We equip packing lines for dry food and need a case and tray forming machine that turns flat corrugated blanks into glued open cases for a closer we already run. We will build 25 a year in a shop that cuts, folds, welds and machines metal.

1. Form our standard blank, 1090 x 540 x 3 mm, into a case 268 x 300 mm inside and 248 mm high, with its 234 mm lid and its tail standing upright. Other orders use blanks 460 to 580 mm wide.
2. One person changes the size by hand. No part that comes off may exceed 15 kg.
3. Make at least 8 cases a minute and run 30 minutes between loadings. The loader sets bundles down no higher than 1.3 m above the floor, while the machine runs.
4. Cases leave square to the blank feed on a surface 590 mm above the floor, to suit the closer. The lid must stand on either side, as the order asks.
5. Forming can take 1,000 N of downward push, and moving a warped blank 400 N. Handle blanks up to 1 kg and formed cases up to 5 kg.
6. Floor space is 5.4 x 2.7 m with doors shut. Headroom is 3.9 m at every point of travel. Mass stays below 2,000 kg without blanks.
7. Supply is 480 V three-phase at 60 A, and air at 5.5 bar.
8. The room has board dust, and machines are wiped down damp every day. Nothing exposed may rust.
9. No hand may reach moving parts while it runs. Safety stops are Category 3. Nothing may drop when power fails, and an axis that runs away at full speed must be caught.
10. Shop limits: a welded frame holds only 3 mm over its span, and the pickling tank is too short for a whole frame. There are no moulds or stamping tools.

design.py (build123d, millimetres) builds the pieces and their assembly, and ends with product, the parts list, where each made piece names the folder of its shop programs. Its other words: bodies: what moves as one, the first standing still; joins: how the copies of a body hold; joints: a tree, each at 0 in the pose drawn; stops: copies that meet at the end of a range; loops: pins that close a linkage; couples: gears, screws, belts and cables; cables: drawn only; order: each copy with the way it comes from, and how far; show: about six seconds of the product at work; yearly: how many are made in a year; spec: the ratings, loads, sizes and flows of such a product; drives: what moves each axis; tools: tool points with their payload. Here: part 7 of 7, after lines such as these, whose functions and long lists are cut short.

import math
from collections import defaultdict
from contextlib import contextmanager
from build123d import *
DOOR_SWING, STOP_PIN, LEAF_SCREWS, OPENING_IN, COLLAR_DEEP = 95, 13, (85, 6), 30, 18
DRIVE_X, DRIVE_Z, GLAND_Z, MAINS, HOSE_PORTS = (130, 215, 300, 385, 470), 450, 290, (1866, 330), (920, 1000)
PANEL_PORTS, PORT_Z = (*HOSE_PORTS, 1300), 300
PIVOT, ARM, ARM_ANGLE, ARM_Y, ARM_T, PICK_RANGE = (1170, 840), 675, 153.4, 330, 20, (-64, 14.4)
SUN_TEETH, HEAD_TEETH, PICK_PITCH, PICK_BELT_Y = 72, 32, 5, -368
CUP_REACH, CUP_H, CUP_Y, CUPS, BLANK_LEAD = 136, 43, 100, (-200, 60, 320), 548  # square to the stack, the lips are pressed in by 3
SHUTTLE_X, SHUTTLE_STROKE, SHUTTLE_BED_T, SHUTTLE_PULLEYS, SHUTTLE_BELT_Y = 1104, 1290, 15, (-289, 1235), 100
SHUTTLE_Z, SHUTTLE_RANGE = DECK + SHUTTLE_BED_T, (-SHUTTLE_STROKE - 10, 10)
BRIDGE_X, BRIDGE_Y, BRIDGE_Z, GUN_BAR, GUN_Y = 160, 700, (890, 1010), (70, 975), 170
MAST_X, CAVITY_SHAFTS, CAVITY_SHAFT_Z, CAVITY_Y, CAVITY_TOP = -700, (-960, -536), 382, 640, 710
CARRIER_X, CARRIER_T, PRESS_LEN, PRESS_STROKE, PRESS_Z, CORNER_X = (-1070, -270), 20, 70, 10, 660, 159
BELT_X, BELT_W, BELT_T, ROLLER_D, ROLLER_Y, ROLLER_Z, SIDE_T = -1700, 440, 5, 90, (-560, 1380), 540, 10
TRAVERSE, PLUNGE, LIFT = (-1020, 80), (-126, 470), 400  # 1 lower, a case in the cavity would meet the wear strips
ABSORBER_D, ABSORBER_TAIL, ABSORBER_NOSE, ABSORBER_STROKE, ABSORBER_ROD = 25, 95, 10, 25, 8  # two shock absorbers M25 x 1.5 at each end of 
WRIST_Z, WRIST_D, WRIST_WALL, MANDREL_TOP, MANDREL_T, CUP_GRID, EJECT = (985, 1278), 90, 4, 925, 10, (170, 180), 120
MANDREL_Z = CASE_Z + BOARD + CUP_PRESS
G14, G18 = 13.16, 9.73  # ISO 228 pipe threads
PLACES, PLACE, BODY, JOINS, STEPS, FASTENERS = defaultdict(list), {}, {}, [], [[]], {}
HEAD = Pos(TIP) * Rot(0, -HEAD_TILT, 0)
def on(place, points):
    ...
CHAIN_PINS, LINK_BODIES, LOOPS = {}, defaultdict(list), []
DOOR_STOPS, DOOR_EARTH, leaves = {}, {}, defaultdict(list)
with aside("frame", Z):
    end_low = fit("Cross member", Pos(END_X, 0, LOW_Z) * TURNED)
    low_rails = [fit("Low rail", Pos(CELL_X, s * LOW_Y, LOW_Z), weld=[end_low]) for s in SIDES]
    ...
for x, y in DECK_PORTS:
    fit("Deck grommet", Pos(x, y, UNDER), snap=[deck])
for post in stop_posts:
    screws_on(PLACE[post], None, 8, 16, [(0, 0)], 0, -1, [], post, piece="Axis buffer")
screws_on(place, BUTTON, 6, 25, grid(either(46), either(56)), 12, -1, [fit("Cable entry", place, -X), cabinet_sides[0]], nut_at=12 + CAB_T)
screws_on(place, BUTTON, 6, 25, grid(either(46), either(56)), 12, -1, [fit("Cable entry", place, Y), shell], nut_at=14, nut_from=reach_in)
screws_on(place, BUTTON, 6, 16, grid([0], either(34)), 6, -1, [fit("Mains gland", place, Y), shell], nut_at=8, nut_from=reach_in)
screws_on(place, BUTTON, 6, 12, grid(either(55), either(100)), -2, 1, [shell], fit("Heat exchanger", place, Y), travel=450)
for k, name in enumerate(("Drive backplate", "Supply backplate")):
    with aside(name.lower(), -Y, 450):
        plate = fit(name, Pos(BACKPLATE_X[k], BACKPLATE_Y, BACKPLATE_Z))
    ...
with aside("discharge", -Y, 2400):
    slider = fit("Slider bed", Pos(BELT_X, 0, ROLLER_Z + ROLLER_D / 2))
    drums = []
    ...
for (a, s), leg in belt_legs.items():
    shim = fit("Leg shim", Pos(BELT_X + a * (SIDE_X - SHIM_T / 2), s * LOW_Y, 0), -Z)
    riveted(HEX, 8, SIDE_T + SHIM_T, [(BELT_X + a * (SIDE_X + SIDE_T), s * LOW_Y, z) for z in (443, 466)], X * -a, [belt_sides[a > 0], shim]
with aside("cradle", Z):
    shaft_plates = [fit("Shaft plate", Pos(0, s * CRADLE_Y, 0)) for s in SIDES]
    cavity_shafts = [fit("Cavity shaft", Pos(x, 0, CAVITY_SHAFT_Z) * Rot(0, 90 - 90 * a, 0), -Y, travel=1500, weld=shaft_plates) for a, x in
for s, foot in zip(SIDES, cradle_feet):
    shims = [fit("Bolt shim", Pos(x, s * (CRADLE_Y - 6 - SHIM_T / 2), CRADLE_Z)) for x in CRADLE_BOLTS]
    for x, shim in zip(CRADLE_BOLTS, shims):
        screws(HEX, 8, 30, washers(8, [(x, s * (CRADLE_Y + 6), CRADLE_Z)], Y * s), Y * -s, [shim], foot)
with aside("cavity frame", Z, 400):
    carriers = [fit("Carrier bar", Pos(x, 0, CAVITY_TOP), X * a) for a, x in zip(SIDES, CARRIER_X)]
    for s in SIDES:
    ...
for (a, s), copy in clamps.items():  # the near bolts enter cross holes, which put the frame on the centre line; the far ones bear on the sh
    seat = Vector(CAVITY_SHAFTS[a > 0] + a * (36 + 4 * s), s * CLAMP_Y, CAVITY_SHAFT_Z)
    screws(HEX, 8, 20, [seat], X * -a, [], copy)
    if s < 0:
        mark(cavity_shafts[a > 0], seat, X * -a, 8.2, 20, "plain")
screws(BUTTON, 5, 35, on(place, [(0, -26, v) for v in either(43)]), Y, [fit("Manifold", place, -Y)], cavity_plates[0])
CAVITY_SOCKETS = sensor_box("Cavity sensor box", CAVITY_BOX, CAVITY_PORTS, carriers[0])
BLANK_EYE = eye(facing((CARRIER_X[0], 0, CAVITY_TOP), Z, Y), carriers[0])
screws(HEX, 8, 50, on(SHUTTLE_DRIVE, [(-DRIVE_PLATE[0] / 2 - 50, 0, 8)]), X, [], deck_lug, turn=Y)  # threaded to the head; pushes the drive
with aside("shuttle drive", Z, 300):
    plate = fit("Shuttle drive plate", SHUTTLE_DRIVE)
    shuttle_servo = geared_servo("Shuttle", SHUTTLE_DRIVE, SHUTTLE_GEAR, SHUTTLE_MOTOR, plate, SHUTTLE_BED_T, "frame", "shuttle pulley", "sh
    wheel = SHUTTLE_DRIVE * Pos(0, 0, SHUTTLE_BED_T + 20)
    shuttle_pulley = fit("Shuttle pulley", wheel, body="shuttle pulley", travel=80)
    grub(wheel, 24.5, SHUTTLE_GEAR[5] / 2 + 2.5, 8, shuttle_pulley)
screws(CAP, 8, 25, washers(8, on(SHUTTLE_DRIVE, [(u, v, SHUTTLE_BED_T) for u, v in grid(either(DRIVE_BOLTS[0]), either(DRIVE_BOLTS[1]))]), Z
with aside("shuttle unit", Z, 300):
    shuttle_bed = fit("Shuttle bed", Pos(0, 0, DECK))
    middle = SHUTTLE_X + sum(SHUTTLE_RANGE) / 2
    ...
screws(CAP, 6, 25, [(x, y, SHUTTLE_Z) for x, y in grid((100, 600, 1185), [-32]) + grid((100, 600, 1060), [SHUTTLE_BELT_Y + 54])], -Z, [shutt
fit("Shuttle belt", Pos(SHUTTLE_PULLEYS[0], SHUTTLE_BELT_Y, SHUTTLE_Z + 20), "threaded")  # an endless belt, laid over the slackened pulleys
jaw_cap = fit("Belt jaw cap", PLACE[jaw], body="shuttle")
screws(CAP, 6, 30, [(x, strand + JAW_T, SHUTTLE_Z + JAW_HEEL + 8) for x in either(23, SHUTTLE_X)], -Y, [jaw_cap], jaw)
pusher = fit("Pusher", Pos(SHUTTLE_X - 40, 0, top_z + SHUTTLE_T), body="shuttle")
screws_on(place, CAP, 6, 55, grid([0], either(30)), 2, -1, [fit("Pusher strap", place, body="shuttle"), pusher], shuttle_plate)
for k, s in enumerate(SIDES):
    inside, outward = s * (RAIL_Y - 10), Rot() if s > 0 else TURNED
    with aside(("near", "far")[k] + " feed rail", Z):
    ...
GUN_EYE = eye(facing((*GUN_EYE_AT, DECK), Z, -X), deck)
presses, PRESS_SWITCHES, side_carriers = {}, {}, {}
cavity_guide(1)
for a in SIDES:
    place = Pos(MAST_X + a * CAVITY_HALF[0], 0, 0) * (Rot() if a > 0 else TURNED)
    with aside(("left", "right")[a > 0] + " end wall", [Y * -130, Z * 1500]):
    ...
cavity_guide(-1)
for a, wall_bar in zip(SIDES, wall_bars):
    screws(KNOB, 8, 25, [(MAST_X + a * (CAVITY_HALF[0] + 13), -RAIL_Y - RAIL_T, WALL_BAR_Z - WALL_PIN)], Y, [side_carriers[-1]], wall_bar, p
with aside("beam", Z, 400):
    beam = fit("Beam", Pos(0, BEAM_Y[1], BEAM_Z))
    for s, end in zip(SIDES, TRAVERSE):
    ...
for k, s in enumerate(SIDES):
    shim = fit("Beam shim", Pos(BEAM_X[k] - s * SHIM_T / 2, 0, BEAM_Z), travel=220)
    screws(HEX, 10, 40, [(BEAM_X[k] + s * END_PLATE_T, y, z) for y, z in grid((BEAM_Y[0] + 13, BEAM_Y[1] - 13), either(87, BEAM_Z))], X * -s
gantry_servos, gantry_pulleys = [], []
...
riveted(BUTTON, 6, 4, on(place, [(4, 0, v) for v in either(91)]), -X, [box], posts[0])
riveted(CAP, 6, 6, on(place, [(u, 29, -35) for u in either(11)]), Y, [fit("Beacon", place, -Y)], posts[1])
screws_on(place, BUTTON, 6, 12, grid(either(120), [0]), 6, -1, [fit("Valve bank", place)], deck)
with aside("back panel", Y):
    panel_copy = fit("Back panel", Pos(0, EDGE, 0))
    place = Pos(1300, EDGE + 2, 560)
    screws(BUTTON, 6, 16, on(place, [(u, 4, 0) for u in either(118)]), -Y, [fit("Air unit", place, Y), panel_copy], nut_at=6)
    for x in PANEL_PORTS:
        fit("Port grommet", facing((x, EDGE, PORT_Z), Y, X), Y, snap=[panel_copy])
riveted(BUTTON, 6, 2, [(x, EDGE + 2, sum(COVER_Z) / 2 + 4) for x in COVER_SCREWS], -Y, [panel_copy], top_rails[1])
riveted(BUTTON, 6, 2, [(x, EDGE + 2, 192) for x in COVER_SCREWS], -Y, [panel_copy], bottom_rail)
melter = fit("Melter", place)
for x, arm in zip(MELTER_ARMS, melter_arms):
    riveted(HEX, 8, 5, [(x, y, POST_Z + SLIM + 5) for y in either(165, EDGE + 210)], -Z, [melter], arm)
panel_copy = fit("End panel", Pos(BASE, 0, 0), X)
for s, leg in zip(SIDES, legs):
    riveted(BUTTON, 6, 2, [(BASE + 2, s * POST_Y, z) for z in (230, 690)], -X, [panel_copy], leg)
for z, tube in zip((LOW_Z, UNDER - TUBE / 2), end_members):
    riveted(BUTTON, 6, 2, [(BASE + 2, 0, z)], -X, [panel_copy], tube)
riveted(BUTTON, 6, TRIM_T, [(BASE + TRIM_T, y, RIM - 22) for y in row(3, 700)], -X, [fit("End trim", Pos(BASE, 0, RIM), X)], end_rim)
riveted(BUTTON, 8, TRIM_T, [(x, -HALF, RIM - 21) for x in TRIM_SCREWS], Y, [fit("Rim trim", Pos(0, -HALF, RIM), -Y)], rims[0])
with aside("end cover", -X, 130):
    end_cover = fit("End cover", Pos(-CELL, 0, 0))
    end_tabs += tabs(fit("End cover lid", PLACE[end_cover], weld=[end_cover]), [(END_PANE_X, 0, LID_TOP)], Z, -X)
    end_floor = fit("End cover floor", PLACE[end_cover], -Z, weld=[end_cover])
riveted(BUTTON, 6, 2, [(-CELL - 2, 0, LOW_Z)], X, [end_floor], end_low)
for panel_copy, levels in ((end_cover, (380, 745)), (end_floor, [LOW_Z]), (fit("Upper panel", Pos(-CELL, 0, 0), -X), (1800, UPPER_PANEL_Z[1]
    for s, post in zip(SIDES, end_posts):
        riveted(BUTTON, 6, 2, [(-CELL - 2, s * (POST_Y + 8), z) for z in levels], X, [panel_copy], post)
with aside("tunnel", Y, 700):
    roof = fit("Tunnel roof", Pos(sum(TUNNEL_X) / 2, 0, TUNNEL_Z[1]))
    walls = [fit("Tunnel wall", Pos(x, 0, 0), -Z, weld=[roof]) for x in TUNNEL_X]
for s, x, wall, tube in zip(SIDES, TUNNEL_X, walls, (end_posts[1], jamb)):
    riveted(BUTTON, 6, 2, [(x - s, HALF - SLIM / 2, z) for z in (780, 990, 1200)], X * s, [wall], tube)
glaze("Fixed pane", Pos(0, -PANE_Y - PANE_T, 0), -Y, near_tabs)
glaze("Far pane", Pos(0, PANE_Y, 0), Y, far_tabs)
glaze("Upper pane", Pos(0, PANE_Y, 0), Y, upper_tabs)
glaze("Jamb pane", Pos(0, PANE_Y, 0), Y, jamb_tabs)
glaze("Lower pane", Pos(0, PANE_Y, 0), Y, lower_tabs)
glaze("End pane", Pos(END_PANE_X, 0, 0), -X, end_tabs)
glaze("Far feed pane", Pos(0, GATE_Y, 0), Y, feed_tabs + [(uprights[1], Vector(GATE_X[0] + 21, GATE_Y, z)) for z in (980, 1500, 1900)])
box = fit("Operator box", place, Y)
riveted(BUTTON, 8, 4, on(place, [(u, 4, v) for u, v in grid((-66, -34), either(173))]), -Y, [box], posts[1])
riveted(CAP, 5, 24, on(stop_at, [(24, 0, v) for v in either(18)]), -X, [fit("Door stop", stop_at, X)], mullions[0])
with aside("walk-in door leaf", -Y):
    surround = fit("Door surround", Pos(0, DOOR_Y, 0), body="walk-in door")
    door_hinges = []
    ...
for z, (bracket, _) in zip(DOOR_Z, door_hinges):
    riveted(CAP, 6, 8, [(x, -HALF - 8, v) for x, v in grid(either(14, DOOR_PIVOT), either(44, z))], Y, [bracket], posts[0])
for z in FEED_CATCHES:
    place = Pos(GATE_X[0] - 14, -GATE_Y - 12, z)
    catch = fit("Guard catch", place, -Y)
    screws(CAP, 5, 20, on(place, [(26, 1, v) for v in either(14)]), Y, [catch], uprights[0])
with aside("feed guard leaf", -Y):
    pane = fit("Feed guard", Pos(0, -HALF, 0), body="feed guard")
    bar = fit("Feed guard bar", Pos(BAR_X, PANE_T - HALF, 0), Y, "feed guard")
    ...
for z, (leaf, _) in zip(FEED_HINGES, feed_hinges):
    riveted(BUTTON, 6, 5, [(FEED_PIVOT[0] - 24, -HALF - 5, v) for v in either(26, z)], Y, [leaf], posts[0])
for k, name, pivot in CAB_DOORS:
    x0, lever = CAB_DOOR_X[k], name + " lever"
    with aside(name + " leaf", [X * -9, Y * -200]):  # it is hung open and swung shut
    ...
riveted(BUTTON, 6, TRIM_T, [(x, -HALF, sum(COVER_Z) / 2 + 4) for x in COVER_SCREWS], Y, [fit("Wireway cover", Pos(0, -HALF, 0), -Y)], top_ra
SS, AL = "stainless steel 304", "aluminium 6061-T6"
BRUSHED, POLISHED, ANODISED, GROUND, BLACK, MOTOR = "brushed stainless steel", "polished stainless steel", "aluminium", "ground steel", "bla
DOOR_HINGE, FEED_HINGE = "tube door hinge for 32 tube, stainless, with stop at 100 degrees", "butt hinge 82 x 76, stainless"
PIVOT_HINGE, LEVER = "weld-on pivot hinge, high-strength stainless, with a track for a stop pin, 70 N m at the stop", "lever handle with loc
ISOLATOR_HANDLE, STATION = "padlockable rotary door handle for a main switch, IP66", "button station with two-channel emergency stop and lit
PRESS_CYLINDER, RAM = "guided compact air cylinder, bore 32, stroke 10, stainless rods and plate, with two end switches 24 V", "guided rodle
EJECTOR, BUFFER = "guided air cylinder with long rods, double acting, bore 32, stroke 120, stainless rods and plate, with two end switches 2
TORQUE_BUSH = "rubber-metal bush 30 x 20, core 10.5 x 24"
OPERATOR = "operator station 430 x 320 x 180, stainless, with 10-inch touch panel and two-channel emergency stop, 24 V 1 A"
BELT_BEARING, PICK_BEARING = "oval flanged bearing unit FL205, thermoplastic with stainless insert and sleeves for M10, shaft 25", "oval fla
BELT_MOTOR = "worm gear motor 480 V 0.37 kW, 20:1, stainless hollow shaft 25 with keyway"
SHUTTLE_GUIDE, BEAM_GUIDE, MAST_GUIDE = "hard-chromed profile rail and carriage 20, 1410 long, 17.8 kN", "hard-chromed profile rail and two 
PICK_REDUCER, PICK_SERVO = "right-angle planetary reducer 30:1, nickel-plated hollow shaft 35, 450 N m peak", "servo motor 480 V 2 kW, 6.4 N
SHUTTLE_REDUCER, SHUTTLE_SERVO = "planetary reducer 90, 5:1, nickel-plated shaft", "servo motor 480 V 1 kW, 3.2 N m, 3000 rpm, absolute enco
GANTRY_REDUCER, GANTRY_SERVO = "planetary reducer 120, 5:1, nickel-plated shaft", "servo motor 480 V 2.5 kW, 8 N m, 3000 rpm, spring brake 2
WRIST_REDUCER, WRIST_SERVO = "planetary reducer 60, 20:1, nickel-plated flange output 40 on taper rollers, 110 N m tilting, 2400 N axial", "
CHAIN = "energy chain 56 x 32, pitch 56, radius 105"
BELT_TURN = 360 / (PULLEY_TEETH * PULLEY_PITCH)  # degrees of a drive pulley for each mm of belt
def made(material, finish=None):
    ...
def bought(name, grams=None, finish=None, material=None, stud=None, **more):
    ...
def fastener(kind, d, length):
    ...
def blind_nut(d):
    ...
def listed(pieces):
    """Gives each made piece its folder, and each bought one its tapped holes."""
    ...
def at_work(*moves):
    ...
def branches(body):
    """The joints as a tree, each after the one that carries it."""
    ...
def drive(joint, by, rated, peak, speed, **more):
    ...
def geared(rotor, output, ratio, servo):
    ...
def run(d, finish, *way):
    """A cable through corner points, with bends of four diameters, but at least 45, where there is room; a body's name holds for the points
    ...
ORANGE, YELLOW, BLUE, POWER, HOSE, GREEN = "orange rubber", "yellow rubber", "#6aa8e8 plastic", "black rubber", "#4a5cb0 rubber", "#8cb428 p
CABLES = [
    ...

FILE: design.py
    # Heated glue hoses, with the leads of the guns' heaters
    *[run(40, HOSE, (760, melter_y, PORT_Z), (x, melter_y, PORT_Z), (x, y, PORT_Z), (-125, y, PORT_Z), (-125, y, 1300), (GUN_BAR[0], s * GUN_Y, 1300), (GUN_BAR[0], s * GUN_Y, GUN_BAR[1] + 48))
      for s, y, x, melter_y in ((-1, -380, HOSE_PORTS[0], 1020), (1, 330, HOSE_PORTS[1], 1090))],
]

bodies = {"frame": []}
for copy, body in BODY.items():
    bodies.setdefault(body, []).append(copy)

product = {
    "name": "Servo case and tray former with H-belt gantry",
    "yearly": 25,
    "pieces": listed({
        "Hinge post": made(SS),
        "Panel post": made(SS),
        "End post": made(SS),
        "Tunnel post": made(SS),
        "Leg": made(SS),
        "Sole plate": made(SS),
        "Post cap": made(SS),
        "Near header": made(SS),
        "Far header": made(SS),
        "Low rail": made(SS),
        "Cross member": made(SS),
        "Sill": made(SS),
        "Gantry bearer": made(SS),
        "Knee brace": made(SS),
        "Hose bar": made(SS),
        "Mullion": made(SS),
        "Jamb": made(SS),
        "Transom": made(SS),
        "Tie": made(SS),
        "Basket arm": made(SS),
        "Melter arm": made(SS),
        "Top rail": made(SS),
        "Bottom rail": made(SS),
        "Deck bearer": made(SS),
        "Deck": made(SS),
        "Near rim": made(SS),
        "Far rim": made(SS),
        "End rim": made(SS),
        "Guard tab": made(SS),
        "Bolt shim": made(SS),
        "Levelling foot": bought("levelling foot M20, base 100 with anchor lug, stainless, 2000 kg", 1300, POLISHED, SS, stud=(20, 60)),
        "Rim trim": made(SS),
        "End trim": made(SS),
        "Wireway cover": made(SS),
        "End panel": made(SS),
        "Back panel": made(SS),
        "Port grommet": bought("open grommet for a 60 hole in 2 sheet, EPDM", 10, "black rubber", "rubber"),
        "Deck grommet": bought("open grommet for a 60 hole in 6 plate, EPDM", 13, "black rubber", "rubber"),
        "End cover": made(SS),
        "End cover lid": made(SS),
        "End cover floor": made(SS),
        "Upper panel": made(SS),
        "Tunnel wall": made(SS, "blackened steel"),
        "Tunnel roof": made(SS, "blackened steel"),
        "Fixed pane": made("PC"),
        "Far pane": made("PC"),
        "Upper pane": made("PC"),
        "Jamb pane": made("PC"),
        "Lower pane": made("PC"),
        "End pane": made("PC"),
        "Far feed pane": made("PC"),
        "Door pane": made("PC"),
        "Feed guard": made("PC"),
        "Feed guard bar": made(AL),
        "Door surround": made(SS),
        "Door hinge bracket": bought(DOOR_HINGE, 480, "blackened steel", SS),
        "Door hinge socket": bought(DOOR_HINGE, 760, BRUSHED, SS),
        "Feed hinge leaf": bought(FEED_HINGE, 140, BRUSHED, SS),
        "Feed hinge flap": bought(FEED_HINGE, 120, BRUSHED, SS),
        "Guard catch": bought("magnetic door catch with coded safety switch, 24 V, 50 N", 130, "light grey plastic", "PA6-GF30"),
        "Guard striker": bought("coded striker plate for a magnetic door catch, ferritic stainless", 60, BRUSHED, "steel"),
        "Guard handle": bought("bow handle 94, stainless", 190, POLISHED, SS),
        "Door stop": bought("magnetic door stop, 60 N", 30, BLACK, "PA6-GF30"),
        "Door striker": bought("striker plate for a magnetic door stop, ferritic stainless", 85, BRUSHED, "steel"),
        "Door switch": bought("coded RF guard switch, two channels, 24 V", 260, "white plastic", "PBT-GF30"),
        "Door target": bought("coded actuator for RF guard switch", 40, "white plastic", "PBT-GF30"),
        "Pane washer": bought("shouldered glazing washer 28 for M6 and 6 sheet, A2", 10, POLISHED, SS),
        "Cabinet side": made(SS),
        "Cabinet gland side": made(SS),
        "Cabinet shell": made(SS),
        "Heat exchanger": bought("air-to-air heat exchanger with two fans, 24 V 2 A, 25 W/K, gasketed, NEMA 4X", 6000, BRUSHED, SS),
        "Earth stud": bought("weld-on earthing boss 30 with stud M6 x 11, stainless", 20, POLISHED, SS, stud=(6, 11)),
        "Earth lug": bought("ring terminal M6 for 4 to 16 mm2, tinned copper", 4, "tin", "copper"),
        "Mains gland": bought("flanged cable gland with strain relief for 24 cable, IP66", 70, BLACK, "PA6-GF30"),
        "Cable entry": bought("split cable entry frame with inserts and blanks for 12 cables, strain relief, IP66", 110, BLACK, "PA6-GF30"),
        "Cabinet front": made(SS),
        "Left collar bar": made(SS),
        "Right collar bar": made(SS),
        "Collar post": made(SS),
        "Left gasket": made("foam", "black rubber"),
        "Right gasket": made("foam", "black rubber"),
        "Left door": made(SS),
        "Right door": made(SS),
        "Hinge strip": made(SS),
        "Pivot bracket": bought(PIVOT_HINGE, 50, BRUSHED, SS),
        "Stop pin": bought("hardened dowel pin ISO 8734, 6 m6 x 10", 2, GROUND, "stainless steel 420"),
        "Pivot leaf": bought(PIVOT_HINGE, 110, BRUSHED, SS),
        "Lever housing": bought(LEVER, 90, BLACK, "PA6-GF30"),
        "Lever": bought(LEVER, 190, BLACK, "zinc"),
        "Lever tongue": bought(LEVER, 45, "zinc steel", "steel"),
        "Isolator plate": bought(ISOLATOR_HANDLE, 60, "yellow plastic", "PA6"),
        "Isolator grip": bought(ISOLATOR_HANDLE, 70, "red plastic", "PA6"),
        "Service port": bought("covered programming port with socket and Ethernet jack, IP65", 300, BLACK, "PC"),
        "Service port lid": bought("covered programming port with socket and Ethernet jack, IP65", 70, "light grey plastic", "PC"),
        "Backplate spacer": made(SS),
        "Drive backplate": made("galvanised steel DX51D", "zinc steel"),
        "Supply backplate": made("galvanised steel DX51D", "zinc steel"),
        "Servo drive": bought("servo drive 480 V, 8 A, 20 A peak, safe torque off, brake output", 2900, "dark grey plastic", "PC-ABS V0"),
        "Inverter": bought("inverter 480 V 0.4 kW, safe torque off", 1100, "dark grey plastic", "PC-ABS V0"),
        "Controller": bought("modular PLC with motion control, 32 inputs, 16 outputs, 24 V 2 A", 1800, BLACK, "PC-ABS V0"),
        "Safety relay": bought("safety relay 24 V, two channels, Category 3, delayed outputs", 350, "red plastic", "PC-ABS V0"),
        "Power supply": bought("power supply 480 V to 24 V 20 A", 1200, ANODISED, AL),
        "Contactor": bought("safety contactor 480 V 43 A, coil 24 V", 600, "light grey plastic", "PA6-GF30 V0"),
        "Breaker": bought("circuit breaker block 480 V, three poles: 25 A drives, 16 A melter, 4 A supply", 1100, "light grey plastic", "PA6-GF30 V0"),
        "Isolator": bought("fused main switch 480 V 60 A, with door shaft", 1500, "dark grey plastic", "PA6-GF30 V0"),
        "Terminal rail": bought("terminal rail with 40 spring terminals, 24 V fuse terminals and earth blocks", 700, "light grey plastic", "PA6 V0"),
        "Button box": bought(STATION, 650, "light grey paint", SS),
        "Stop collar": bought(STATION, 12, "yellow plastic", "PA6"),
        "Stop button": bought(STATION, 30, "red plastic", "PA6"),
        "Reset button": bought(STATION, 12, "red plastic", "PA6"),
        "Operator box": bought(OPERATOR, 9500, BRUSHED, SS),
        "Beacon": bought("signal beacon with sounder on a stem, 24 V 5 W", 420, BLACK, "PC"),
        "Status light": bought("LED status bar 24 V 12 W, IP67", 450, "white plastic", "PC"),
        "Melter": bought("hot-melt unit with air-driven piston pump and its regulator, 480 V 4 kW, 7 l, thermostat and thermal cut-out", 42000, "blue paint", "steel"),
        "Air unit": bought("air lockout, filter, regulator and dump valve, 1/2 NPT, 5.5 bar, 24 V", 2400, "dark grey paint", "aluminium A380"),
        "Valve bank": bought("valve bank, seven 5/2 valves 24 V, one regulator plate, one vacuum venturi with vacuum switch", 2300, ANODISED, AL),
        "Manifold": bought("air manifold, two circuits of four ports, push-in 8, with plugs", 110, "white plastic", "acetal (POM)"),
        "Process eye": bought("diffuse photo-eye with background suppression, range 300, 24 V, M12 plug", 25, BLACK, "ABS"),
        "Cavity sensor box": bought("sensor distribution box, eight M12 ports of two signals, trunk plug, 24 V, IP67", 160, BLACK, "PBT-GF30"),
        "Mandrel sensor box": bought("sensor distribution box, four M12 ports, trunk plug, 24 V, IP67", 95, BLACK, "PBT-GF30"),
        "Tie mount": bought("cable tie mount with M5 insert", 5, BLACK, "PA6"),
        "Low basket": bought("wire cable basket 100 x 100, 1750 long, stainless", 1900, POLISHED, SS),
        "Riser basket": bought("wire cable basket 100 x 55, 1760 long, stainless", 1700, POLISHED, SS),
        "Roof basket": bought("wire cable basket 100 x 80, 1360 long, stainless", 1500, POLISHED, SS),
        "Cradle foot": made(SS),
        "Shaft plate": made(SS),
        "Cavity shaft": made(SS),
        "Shaft clamp": made(AL),
        "Cavity plate": made(AL),
        "Carrier bar": made(AL),
        "Side carrier": made(AL),
        "Guide lug": made(AL),
        "Wall dowel": bought("hardened dowel pin ISO 8734, 8 m6 x 20", 8, GROUND, "stainless steel 420"),
        "End wall bar": made(SS),
        "End plough": made(SS, POLISHED),
        "Press plate": made(SS, POLISHED),
        "Corner plough": made(SS, POLISHED),
        "Flap guide": made("acetal (POM)"),
        "Press cylinder": bought(PRESS_CYLINDER, 900, ANODISED, AL),
        "Press piston": bought(PRESS_CYLINDER, 520, POLISHED, SS),
        "Press end switch": bought(PRESS_CYLINDER, 2, BLACK, "PA6-GF30"),
        "Rail spacer": made(AL),
        "Rail foot": made(AL),
        "Feed post": made(AL),
        "Feed rail": made(AL),
        "Cavity rail": made(AL, "white paint"),
        "Feed wear strip": made("acetal (POM)"),
        "Cavity wear strip": made("acetal (POM)"),
        "Hold-down strip": made("acetal (POM)"),
        "Blank stop": made("acetal (POM)"),
        "Belt leg": made(SS),
        "Leg shim": made(SS),
        "Belt side": made(SS),
        "Tail plate": made(SS),
        "Take-up strap": made(SS),
        "Jack lug": made(SS),
        "Slider bed": made(SS),
        "Roller tube": made(SS),
        "Roller disc": made(SS),
        "Drive axle": made(SS),
        "Axle key": bought("parallel key DIN 6885 A 8 x 7 x 70, stainless", 30, POLISHED, SS),
        "Tail axle": made(SS),
        "Discharge belt": bought("ribbed conveyor belt 440 wide, 4160 long, laced, polyester fabric with blue polyurethane", 9000, "#1428c8 plastic", "TPU"),
        "Belt bearing housing": bought(BELT_BEARING, 150, "light grey plastic", "PBT-GF30"),
        "Belt bearing ring": bought(BELT_BEARING, 105, POLISHED, "stainless steel 420"),
        "Belt gearmotor": bought(BELT_MOTOR, 9000, "dark grey paint", "aluminium A380"),
        "Belt gearmotor sleeve": bought(BELT_MOTOR, 600, POLISHED, SS),
        "Lane bracket": made(SS),
        "Eye tab": made(SS),
        "Lane guide": made(SS),
        "Shuttle bed": made(AL),
        "Shuttle drive plate": made(AL),
        "Deck lug": made(SS),
        "Shuttle rail": bought(SHUTTLE_GUIDE, 3110, GROUND, "bearing steel"),
        "Shuttle block": bought(SHUTTLE_GUIDE, 330, GROUND, "bearing steel"),
        "Shuttle plate": made(AL),
        "Belt jaw": made(AL),
        "Belt jaw cap": made(AL),
        "Pusher": made("acetal (POM)"),
        "Pusher strap": made(SS),
        "Shuttle belt": bought("timing belt 8M, 30 wide, 3288 long, polyurethane with steel cords", 560, "white plastic", "TPU"),
        "Shuttle pulley": bought("timing pulley 8M, 30 teeth, 30 belt, bore 20, keyway", 400, ANODISED, AL),
        "End buffer": bought(BUFFER, 16, "black rubber", "TPU"),
        "Buffer core": bought(BUFFER, 47, "zinc steel", "steel"),
        "Bridge plate": made(SS),
        "Bridge spacer": made(SS),
        "Bridge cover": made(SS),
        "Bridge bar": made(AL, "black paint"),
        "Gun bar": made(SS),
        "Glue gun": bought("hot-melt gun with solenoid, air opened, 240 V 200 W, thermostat, bar clamp 25", 900, ANODISED, AL),
        "Near pedestal": made(AL),
        "Far pedestal": made(AL),
        "Torque arm": made(AL),
        "Torque bush": bought(TORQUE_BUSH, 12, "black rubber", "rubber NR"),
        "Torque bush core": bought(TORQUE_BUSH, 22, "zinc steel", "steel"),
        "Torque lug": made(SS),
        "Pick stop post": made(SS),
        "Pick bearing housing": bought(PICK_BEARING, 290, "light grey plastic", "PBT-GF30"),
        "Pick bearing ring": bought(PICK_BEARING, 216, POLISHED, "stainless steel 420"),
        "Pick shaft": made(SS),
        "Reducer key": bought("parallel key DIN 6885 A 10 x 8 x 80, stainless", 48, POLISHED, SS),
        "Pick key": bought("parallel key DIN 6885 A 10 x 8 x 30, stainless", 17, POLISHED, SS),
        "Pick arm": made(AL),
        "Head bearing outer": bought("BEARING 6004"),
        "Head bearing inner": bought("BEARING 6004"),
        "Head shaft": made(SS),
        "Cup rail key": bought("parallel key DIN 6885 A 8 x 7 x 20, stainless", 8, POLISHED, SS),
        "Head pulley key": bought("parallel key DIN 6885 A 6 x 6 x 32, stainless", 9, POLISHED, SS),
        "Cup rail": made(AL),
        "Suction cup": bought("bellows suction cup 50, 1.5 folds, polyurethane, G1/4 male, 66 N", 35, "red rubber", "TPU", stud=(G14, 9)),
        "Push-in fitting": bought("push-in fitting G1/4 for 8 tube", 16, "nickel", "brass", stud=(G14, 8)),
        "Sun pulley": bought("timing pulley 5M, 72 teeth, 15 belt, plate type, bore 40", 480, ANODISED, AL),
        "Head pulley": bought("timing pulley 5M, 32 teeth, 15 belt, bore 20, keyway", 120, ANODISED, AL),
        "Pick belt": bought("timing belt 5M, 15 wide, polyurethane with steel cords, made up with a tensioning lock, 1605 to 1620 long", 165, "#8fc47a plastic", "TPU"),
        "Pick reducer case": bought(PICK_REDUCER, 8200, ANODISED, AL),
        "Pick reducer output": bought(PICK_REDUCER, 900, "nickel", "steel"),
        "Pick reducer input": bought(PICK_REDUCER, 750, "steel", "steel"),
        "Pick motor case": bought(PICK_SERVO, 7000, MOTOR, AL),
        "Pick motor shaft": bought(PICK_SERVO, 330, "steel", "steel"),
        "Shuttle reducer case": bought(SHUTTLE_REDUCER, 2600, ANODISED, AL),
        "Shuttle reducer output": bought(SHUTTLE_REDUCER, 230, "nickel", "steel"),
        "Shuttle reducer input": bought(SHUTTLE_REDUCER, 430, "steel", "steel"),
        "Shuttle motor case": bought(SHUTTLE_SERVO, 2900, MOTOR, AL),
        "Shuttle motor shaft": bought(SHUTTLE_SERVO, 230, "steel", "steel"),
        "Bed cheek": made(SS),
        "Bed side": made(SS),
        "Bed front": made(SS),
        "Bed back": made(SS),
        "Bed pan": made(SS),
        "Bed runner": made("acetal (POM)"),
        "Ram barrel": bought(RAM, 5600, ANODISED, AL),
        "Ram carriage": bought(RAM, 800, ANODISED, AL),
        "Backing plate": made(SS),
        "Backing base": made(SS),
        "Backing gusset": made(SS),
        "Guide shaft": made(SS),
        "Shaft stand": made(SS),
        "Stand foot": made(SS),
        "Guide foot": made(SS),
        "Guide post": made(SS),

        "Guide spacer": made(SS),
        "Side guide": made(SS),
        "Photo-eye": bought("diffuse safety photo-eye with two outputs, 24 V, M12 plug", 45, BLACK, "ABS"),
        "Gauge": bought("pressure gauge 45, 10 bar, back entry G1/8", 60, "white plastic", "brass", stud=(G18, 12)),
        "Regulator": bought("panel pressure regulator G1/4, 0.5 to 6 bar", 220, BLACK, "PA6-GF30"),
        "Gate foot": made(SS),
        "Gate upright": made(AL),
        "Gate wing": made(SS, POLISHED),
        "Wing blade": made(SS, POLISHED),
        "Blade bar": made(SS),
        "Gate skirt": made("PC"),
        "Gate stay": made(AL),
        "Gate seat": made(AL),
        "Gate frame": made(AL),
        "Top rod": made(SS),
        "Hold-down sleeve": made(SS, "blackened steel"),
        "Hold-down comb": made(SS, "blackened steel"),
        "Blank stack": bought("stack of 360 corrugated blanks 1090 x 540", 100000, "#7a5430 paint", "card", prop=True),
        "Blank": bought("corrugated blank 1090 x 540", 280, "#b8a890 paint", "card", prop=True),
        "Case": bought("corrugated case 268 x 300, glued", 280, "#a87c48 paint", "card", prop=True),
        "Saddle plate": made(SS),
        "Saddle cheek": made(SS),
        "Beam end plate": made(SS),
        "Beam rib": made(SS),
        "Rib cover": made(SS),
        "Beam shim": made(SS),
        "Beam": made("aluminium 6063-T6", ANODISED),
        "Beam rail": bought(BEAM_GUIDE, 4360, GROUND, "bearing steel"),
        "Beam block": bought(BEAM_GUIDE, 510, GROUND, "bearing steel"),
        "Carriage": made(AL),
        "Beam striker": made(AL),
        "Mast striker": made(AL),
        "Stop block": made(AL),
        "Axis buffer": bought("cellular polyurethane buffer 36 x 50 with stud M8, 70 J in 32", 45, "black rubber", "TPU", stud=(8, 16)),
        "Shock absorber": bought("self-compensating hydraulic shock absorber M25 x 1.5, stroke 25, 220 J a stroke, for 30 to 120 kg at up to 4 m/s, with stainless cap, return spring, end stop and lock nut", 330, "steel", "stainless steel 303", stud=(ABSORBER_D, ABSORBER_TAIL)),
        "Overtravel switch": bought("inductive proximity switch 40 x 26 x 12, range 4, normally closed, 24 V, IP67, with lead", 30, BLACK, "PBT-GF30"),
        "Overtravel flag": made(SS),
        "Idler": made(AL),
        "Return pulley": bought("timing idler pulley 8M, 30 teeth, 30 belt, flanged, bored for two 6004 bearings", 250, ANODISED, AL),
        "Idler sleeve": made(SS),
        "Idler spacer": made(SS),
        "Washer M8": bought("washer 8.4 x 20 x 2, A2", 4, POLISHED, SS),
        "Washer M10": bought("washer 10.5 x 25 x 2, A2", 6, POLISHED, SS),
        "Idler bearing outer": bought("BEARING 6004"),
        "Idler bearing inner": bought("BEARING 6004"),
        "Motor plate": made(AL),
        "Motor spacer": made(SS),
        "Gantry pulley": bought("timing pulley 8M, 30 teeth, 30 belt, bore 25, keyway, nickel-plated", 1050, "nickel", "steel C45"),
        "Pulley cover": made(SS),
        "Gantry reducer case": bought(GANTRY_REDUCER, 5800, ANODISED, AL),
        "Gantry reducer output": bought(GANTRY_REDUCER, 380, "nickel", "steel"),
        "Gantry reducer input": bought(GANTRY_REDUCER, 780, "steel", "steel"),
        "Gantry motor case": bought(GANTRY_SERVO, 10500, MOTOR, AL),
        "Gantry motor shaft": bought(GANTRY_SERVO, 580, "steel", "steel"),
        "Mast": made("aluminium 6063-T6", ANODISED),
        "Mast rail": bought(MAST_GUIDE, 3850, GROUND, "bearing steel"),
        "Mast block": bought(MAST_GUIDE, 510, GROUND, "bearing steel"),
        "Mast hood": made("aluminium 5052-H32", ANODISED),
        "Belt anchor": made(AL),
        "Belt clamp": made(AL),
        "Mast foot": made(AL),
        "Wrist plug": made(AL),
        "Wrist sleeve": made(AL),
        "Wrist nose": made(AL),
        "Wrist reducer case": bought(WRIST_REDUCER, 850, ANODISED, AL),
        "Wrist reducer output": bought(WRIST_REDUCER, 450, "nickel", "steel"),
        "Wrist reducer input": bought(WRIST_REDUCER, 250, "steel", "steel"),
        "Wrist motor case": bought(WRIST_SERVO, 1300, MOTOR, AL),
        "Wrist motor shaft": bought(WRIST_SERVO, 105, "steel", "steel"),
        "Mandrel hub": made(AL),
        "Hub dowel": bought("hardened dowel pin ISO 8734, 5 m6 x 14", 2, GROUND, "stainless steel 420"),
        "Mandrel dowel": bought("hardened dowel pin ISO 8734, 8 m6 x 20", 8, GROUND, "stainless steel 420"),
        "Mandrel top": made(AL),
        "Mandrel floor": made(AL),
        "Mandrel cup": bought("flat suction cup 50, polyurethane, G1/4 male, 90 N", 24, "red rubber", "TPU", stud=(G14, 9)),
        "Venturi": bought("vacuum venturi with silencer, blow-off pulse and vacuum switch 24 V, nozzle 1.4, push-in 8", 110, BLACK, "PA6-GF30"),
        "Ejector cylinder": bought(EJECTOR, 1900, ANODISED, AL),
        "Ejector piston": bought(EJECTOR, 1200, POLISHED, SS),
        "Ejector end switch": bought(EJECTOR, 2, BLACK, "PA6-GF30"),
        "Mandrel side": made(AL),
        "Mandrel end": made(AL),
        "Chain tray": made(SS),
        "Chain arm": made(AL),
        "Chain block": made(AL),
        "Chain end": bought(CHAIN, 90, "light grey plastic", "PA6-GF30"),
        "Chain link": bought(CHAIN, 30, BLACK, "PA6-GF30"),
        "Chain anchor": bought(CHAIN, 45, BLACK, "PA6-GF30"),
        "Lock nut M4": bought("ISO10511 M4", finish=POLISHED, material=SS),
        "Lock nut M6": bought("ISO7040 M6", finish=POLISHED, material=SS),
        "Lock nut M8": bought("ISO7040 M8", finish=POLISHED, material=SS),
        "Lock nut M10": bought("ISO7040 M10", finish=POLISHED, material=SS),
        "Rivet nut M5": blind_nut(5),
        "Rivet nut M6": blind_nut(6),
        "Rivet nut M8": blind_nut(8),
        "Rivet nut M10": blind_nut(10),
        **{name: fastener(*size) for name, size in FASTENERS.items()},
    }),
    "bodies": bodies,
    "joins": JOINS,
    "joints": branches("frame"),
    "stops": [
        {"joint": joint, "at": at, "between": [striker, stop]}
        for joint, span, striker, stops in (("traverse", TRAVERSE, beam_striker, beam_stops), ("plunge", PLUNGE, mast_striker, mast_stops), ("shuttle", SHUTTLE_RANGE, shuttle_plate, shuttle_stops))
        for at, stop in zip(span, stops)] + [{"joint": door, "at": -DOOR_SWING, "between": list(pair[::-1])} for door, pair in DOOR_STOPS.items()],
    "loops": LOOPS,
    "couples": [
        geared("pick rotor", "pick", 30, pick_servo),
        {"follows": "cup head", "drive": "pick", "ratio": -SUN_TEETH / HEAD_TEETH, "between": [head_pulley, sun], "belt": "Pick belt-1"},  # the large pulley stands still
        {"follows": "shuttle pulley", "drive": "shuttle", "ratio": BELT_TURN, "between": [shuttle_pulley, jaw], "belt": "Shuttle belt-1"},
        {"follows": "tail pulley", "drive": "shuttle pulley", "between": [tail_pulley, shuttle_pulley], "belt": "Shuttle belt-1"},
        geared("shuttle rotor", "shuttle pulley", 5, shuttle_servo),
        {"follows": "left pulley", "drive": "traverse", "ratio": -BELT_TURN, "cable": True},  # each pulley turns with both axes: one with their sum, one with their difference
        {"follows": "right pulley", "drive": "plunge", "ratio": -BELT_TURN, "cable": True},
        geared("left rotor", "left pulley", 5, gantry_servos[0]),
        geared("right rotor", "right pulley", 5, gantry_servos[1]),
        geared("wrist rotor", "wrist", 20, wrist_servo),
        {"follows": "tail roller", "drive": "belt", "between": drums[::-1], "belt": "Discharge belt-1"},
    ],
    "drives": [
        drive("pick", pick_servo[3:], 175, 320, 300, brake=True),
        drive("shuttle", shuttle_servo[3:], 400, 1000, 2000),
        drive("traverse", gantry_servos[0][3:], 990, 2000, 2400, brake=True, **{"with": "plunge"}),
        drive("plunge", gantry_servos[1][3:], 990, 2000, 2400, brake=True, **{"with": "traverse"}),
        drive("wrist", wrist_servo[3:], 23, 45, 600),
        drive("belt", belt_motor, 30, 50, 510),
        drive("backing plate", ram, 400, 440, 200),
        drive("ejector", ejector[:2], 400, 440, 400),
        drive("near press", presses[-1], 400, 440, 200),
        drive("far press", presses[1], 400, 440, 200),
    ],
    "tools": [{"on": floor, "at": [MAST_X, 0, MANDREL_Z], "payload_kg": 5}, {"on": "Cup rail-1", "at": list(on(HEAD, [(CUPS[1], -CUP_Y, -CUP_REACH)])[0]), "payload_kg": 1}],
    "cables": CABLES,
    "order": STEPS[0],
    "show": at_work(
        (0.6, {"plunge": -112, "pick": PICK_RANGE[1], "belt": 240}),
        (0.3, {"near press": PRESS_STROKE, "far press": PRESS_STROKE, "pick": 0, "belt": 360}),
        (0.2, {"near press": 0, "far press": 0, "belt": 440}),
        (0.7, {"plunge": LIFT, "pick": -50, "belt": 720}),
        (1.2, {"traverse": BELT_X - MAST_X, "wrist": 180, "shuttle": -SHUTTLE_STROKE}),
        (0.6, {"plunge": -112}),
        (0.4, {"plunge": EJECT - 114, "ejector": EJECT}),
        (0.5, {"plunge": LIFT, "ejector": 0}),
        (1.2, {"traverse": 0, "wrist": 0, "shuttle": 0, "belt": 1200}),
        (0.7, {"plunge": 0, "pick": 0, "belt": 1480})),
    "spec": {"size": [4851, 2410, 3251], "grams": 1700000, "volts": 480, "watts": 13000,
             "loads": [{"on": "Mandrel top-1", "newtons": 1000, "way": [0, 0, 1]}, {"on": "Pusher-1", "newtons": 400, "way": [1, 0, 0]}]},
}
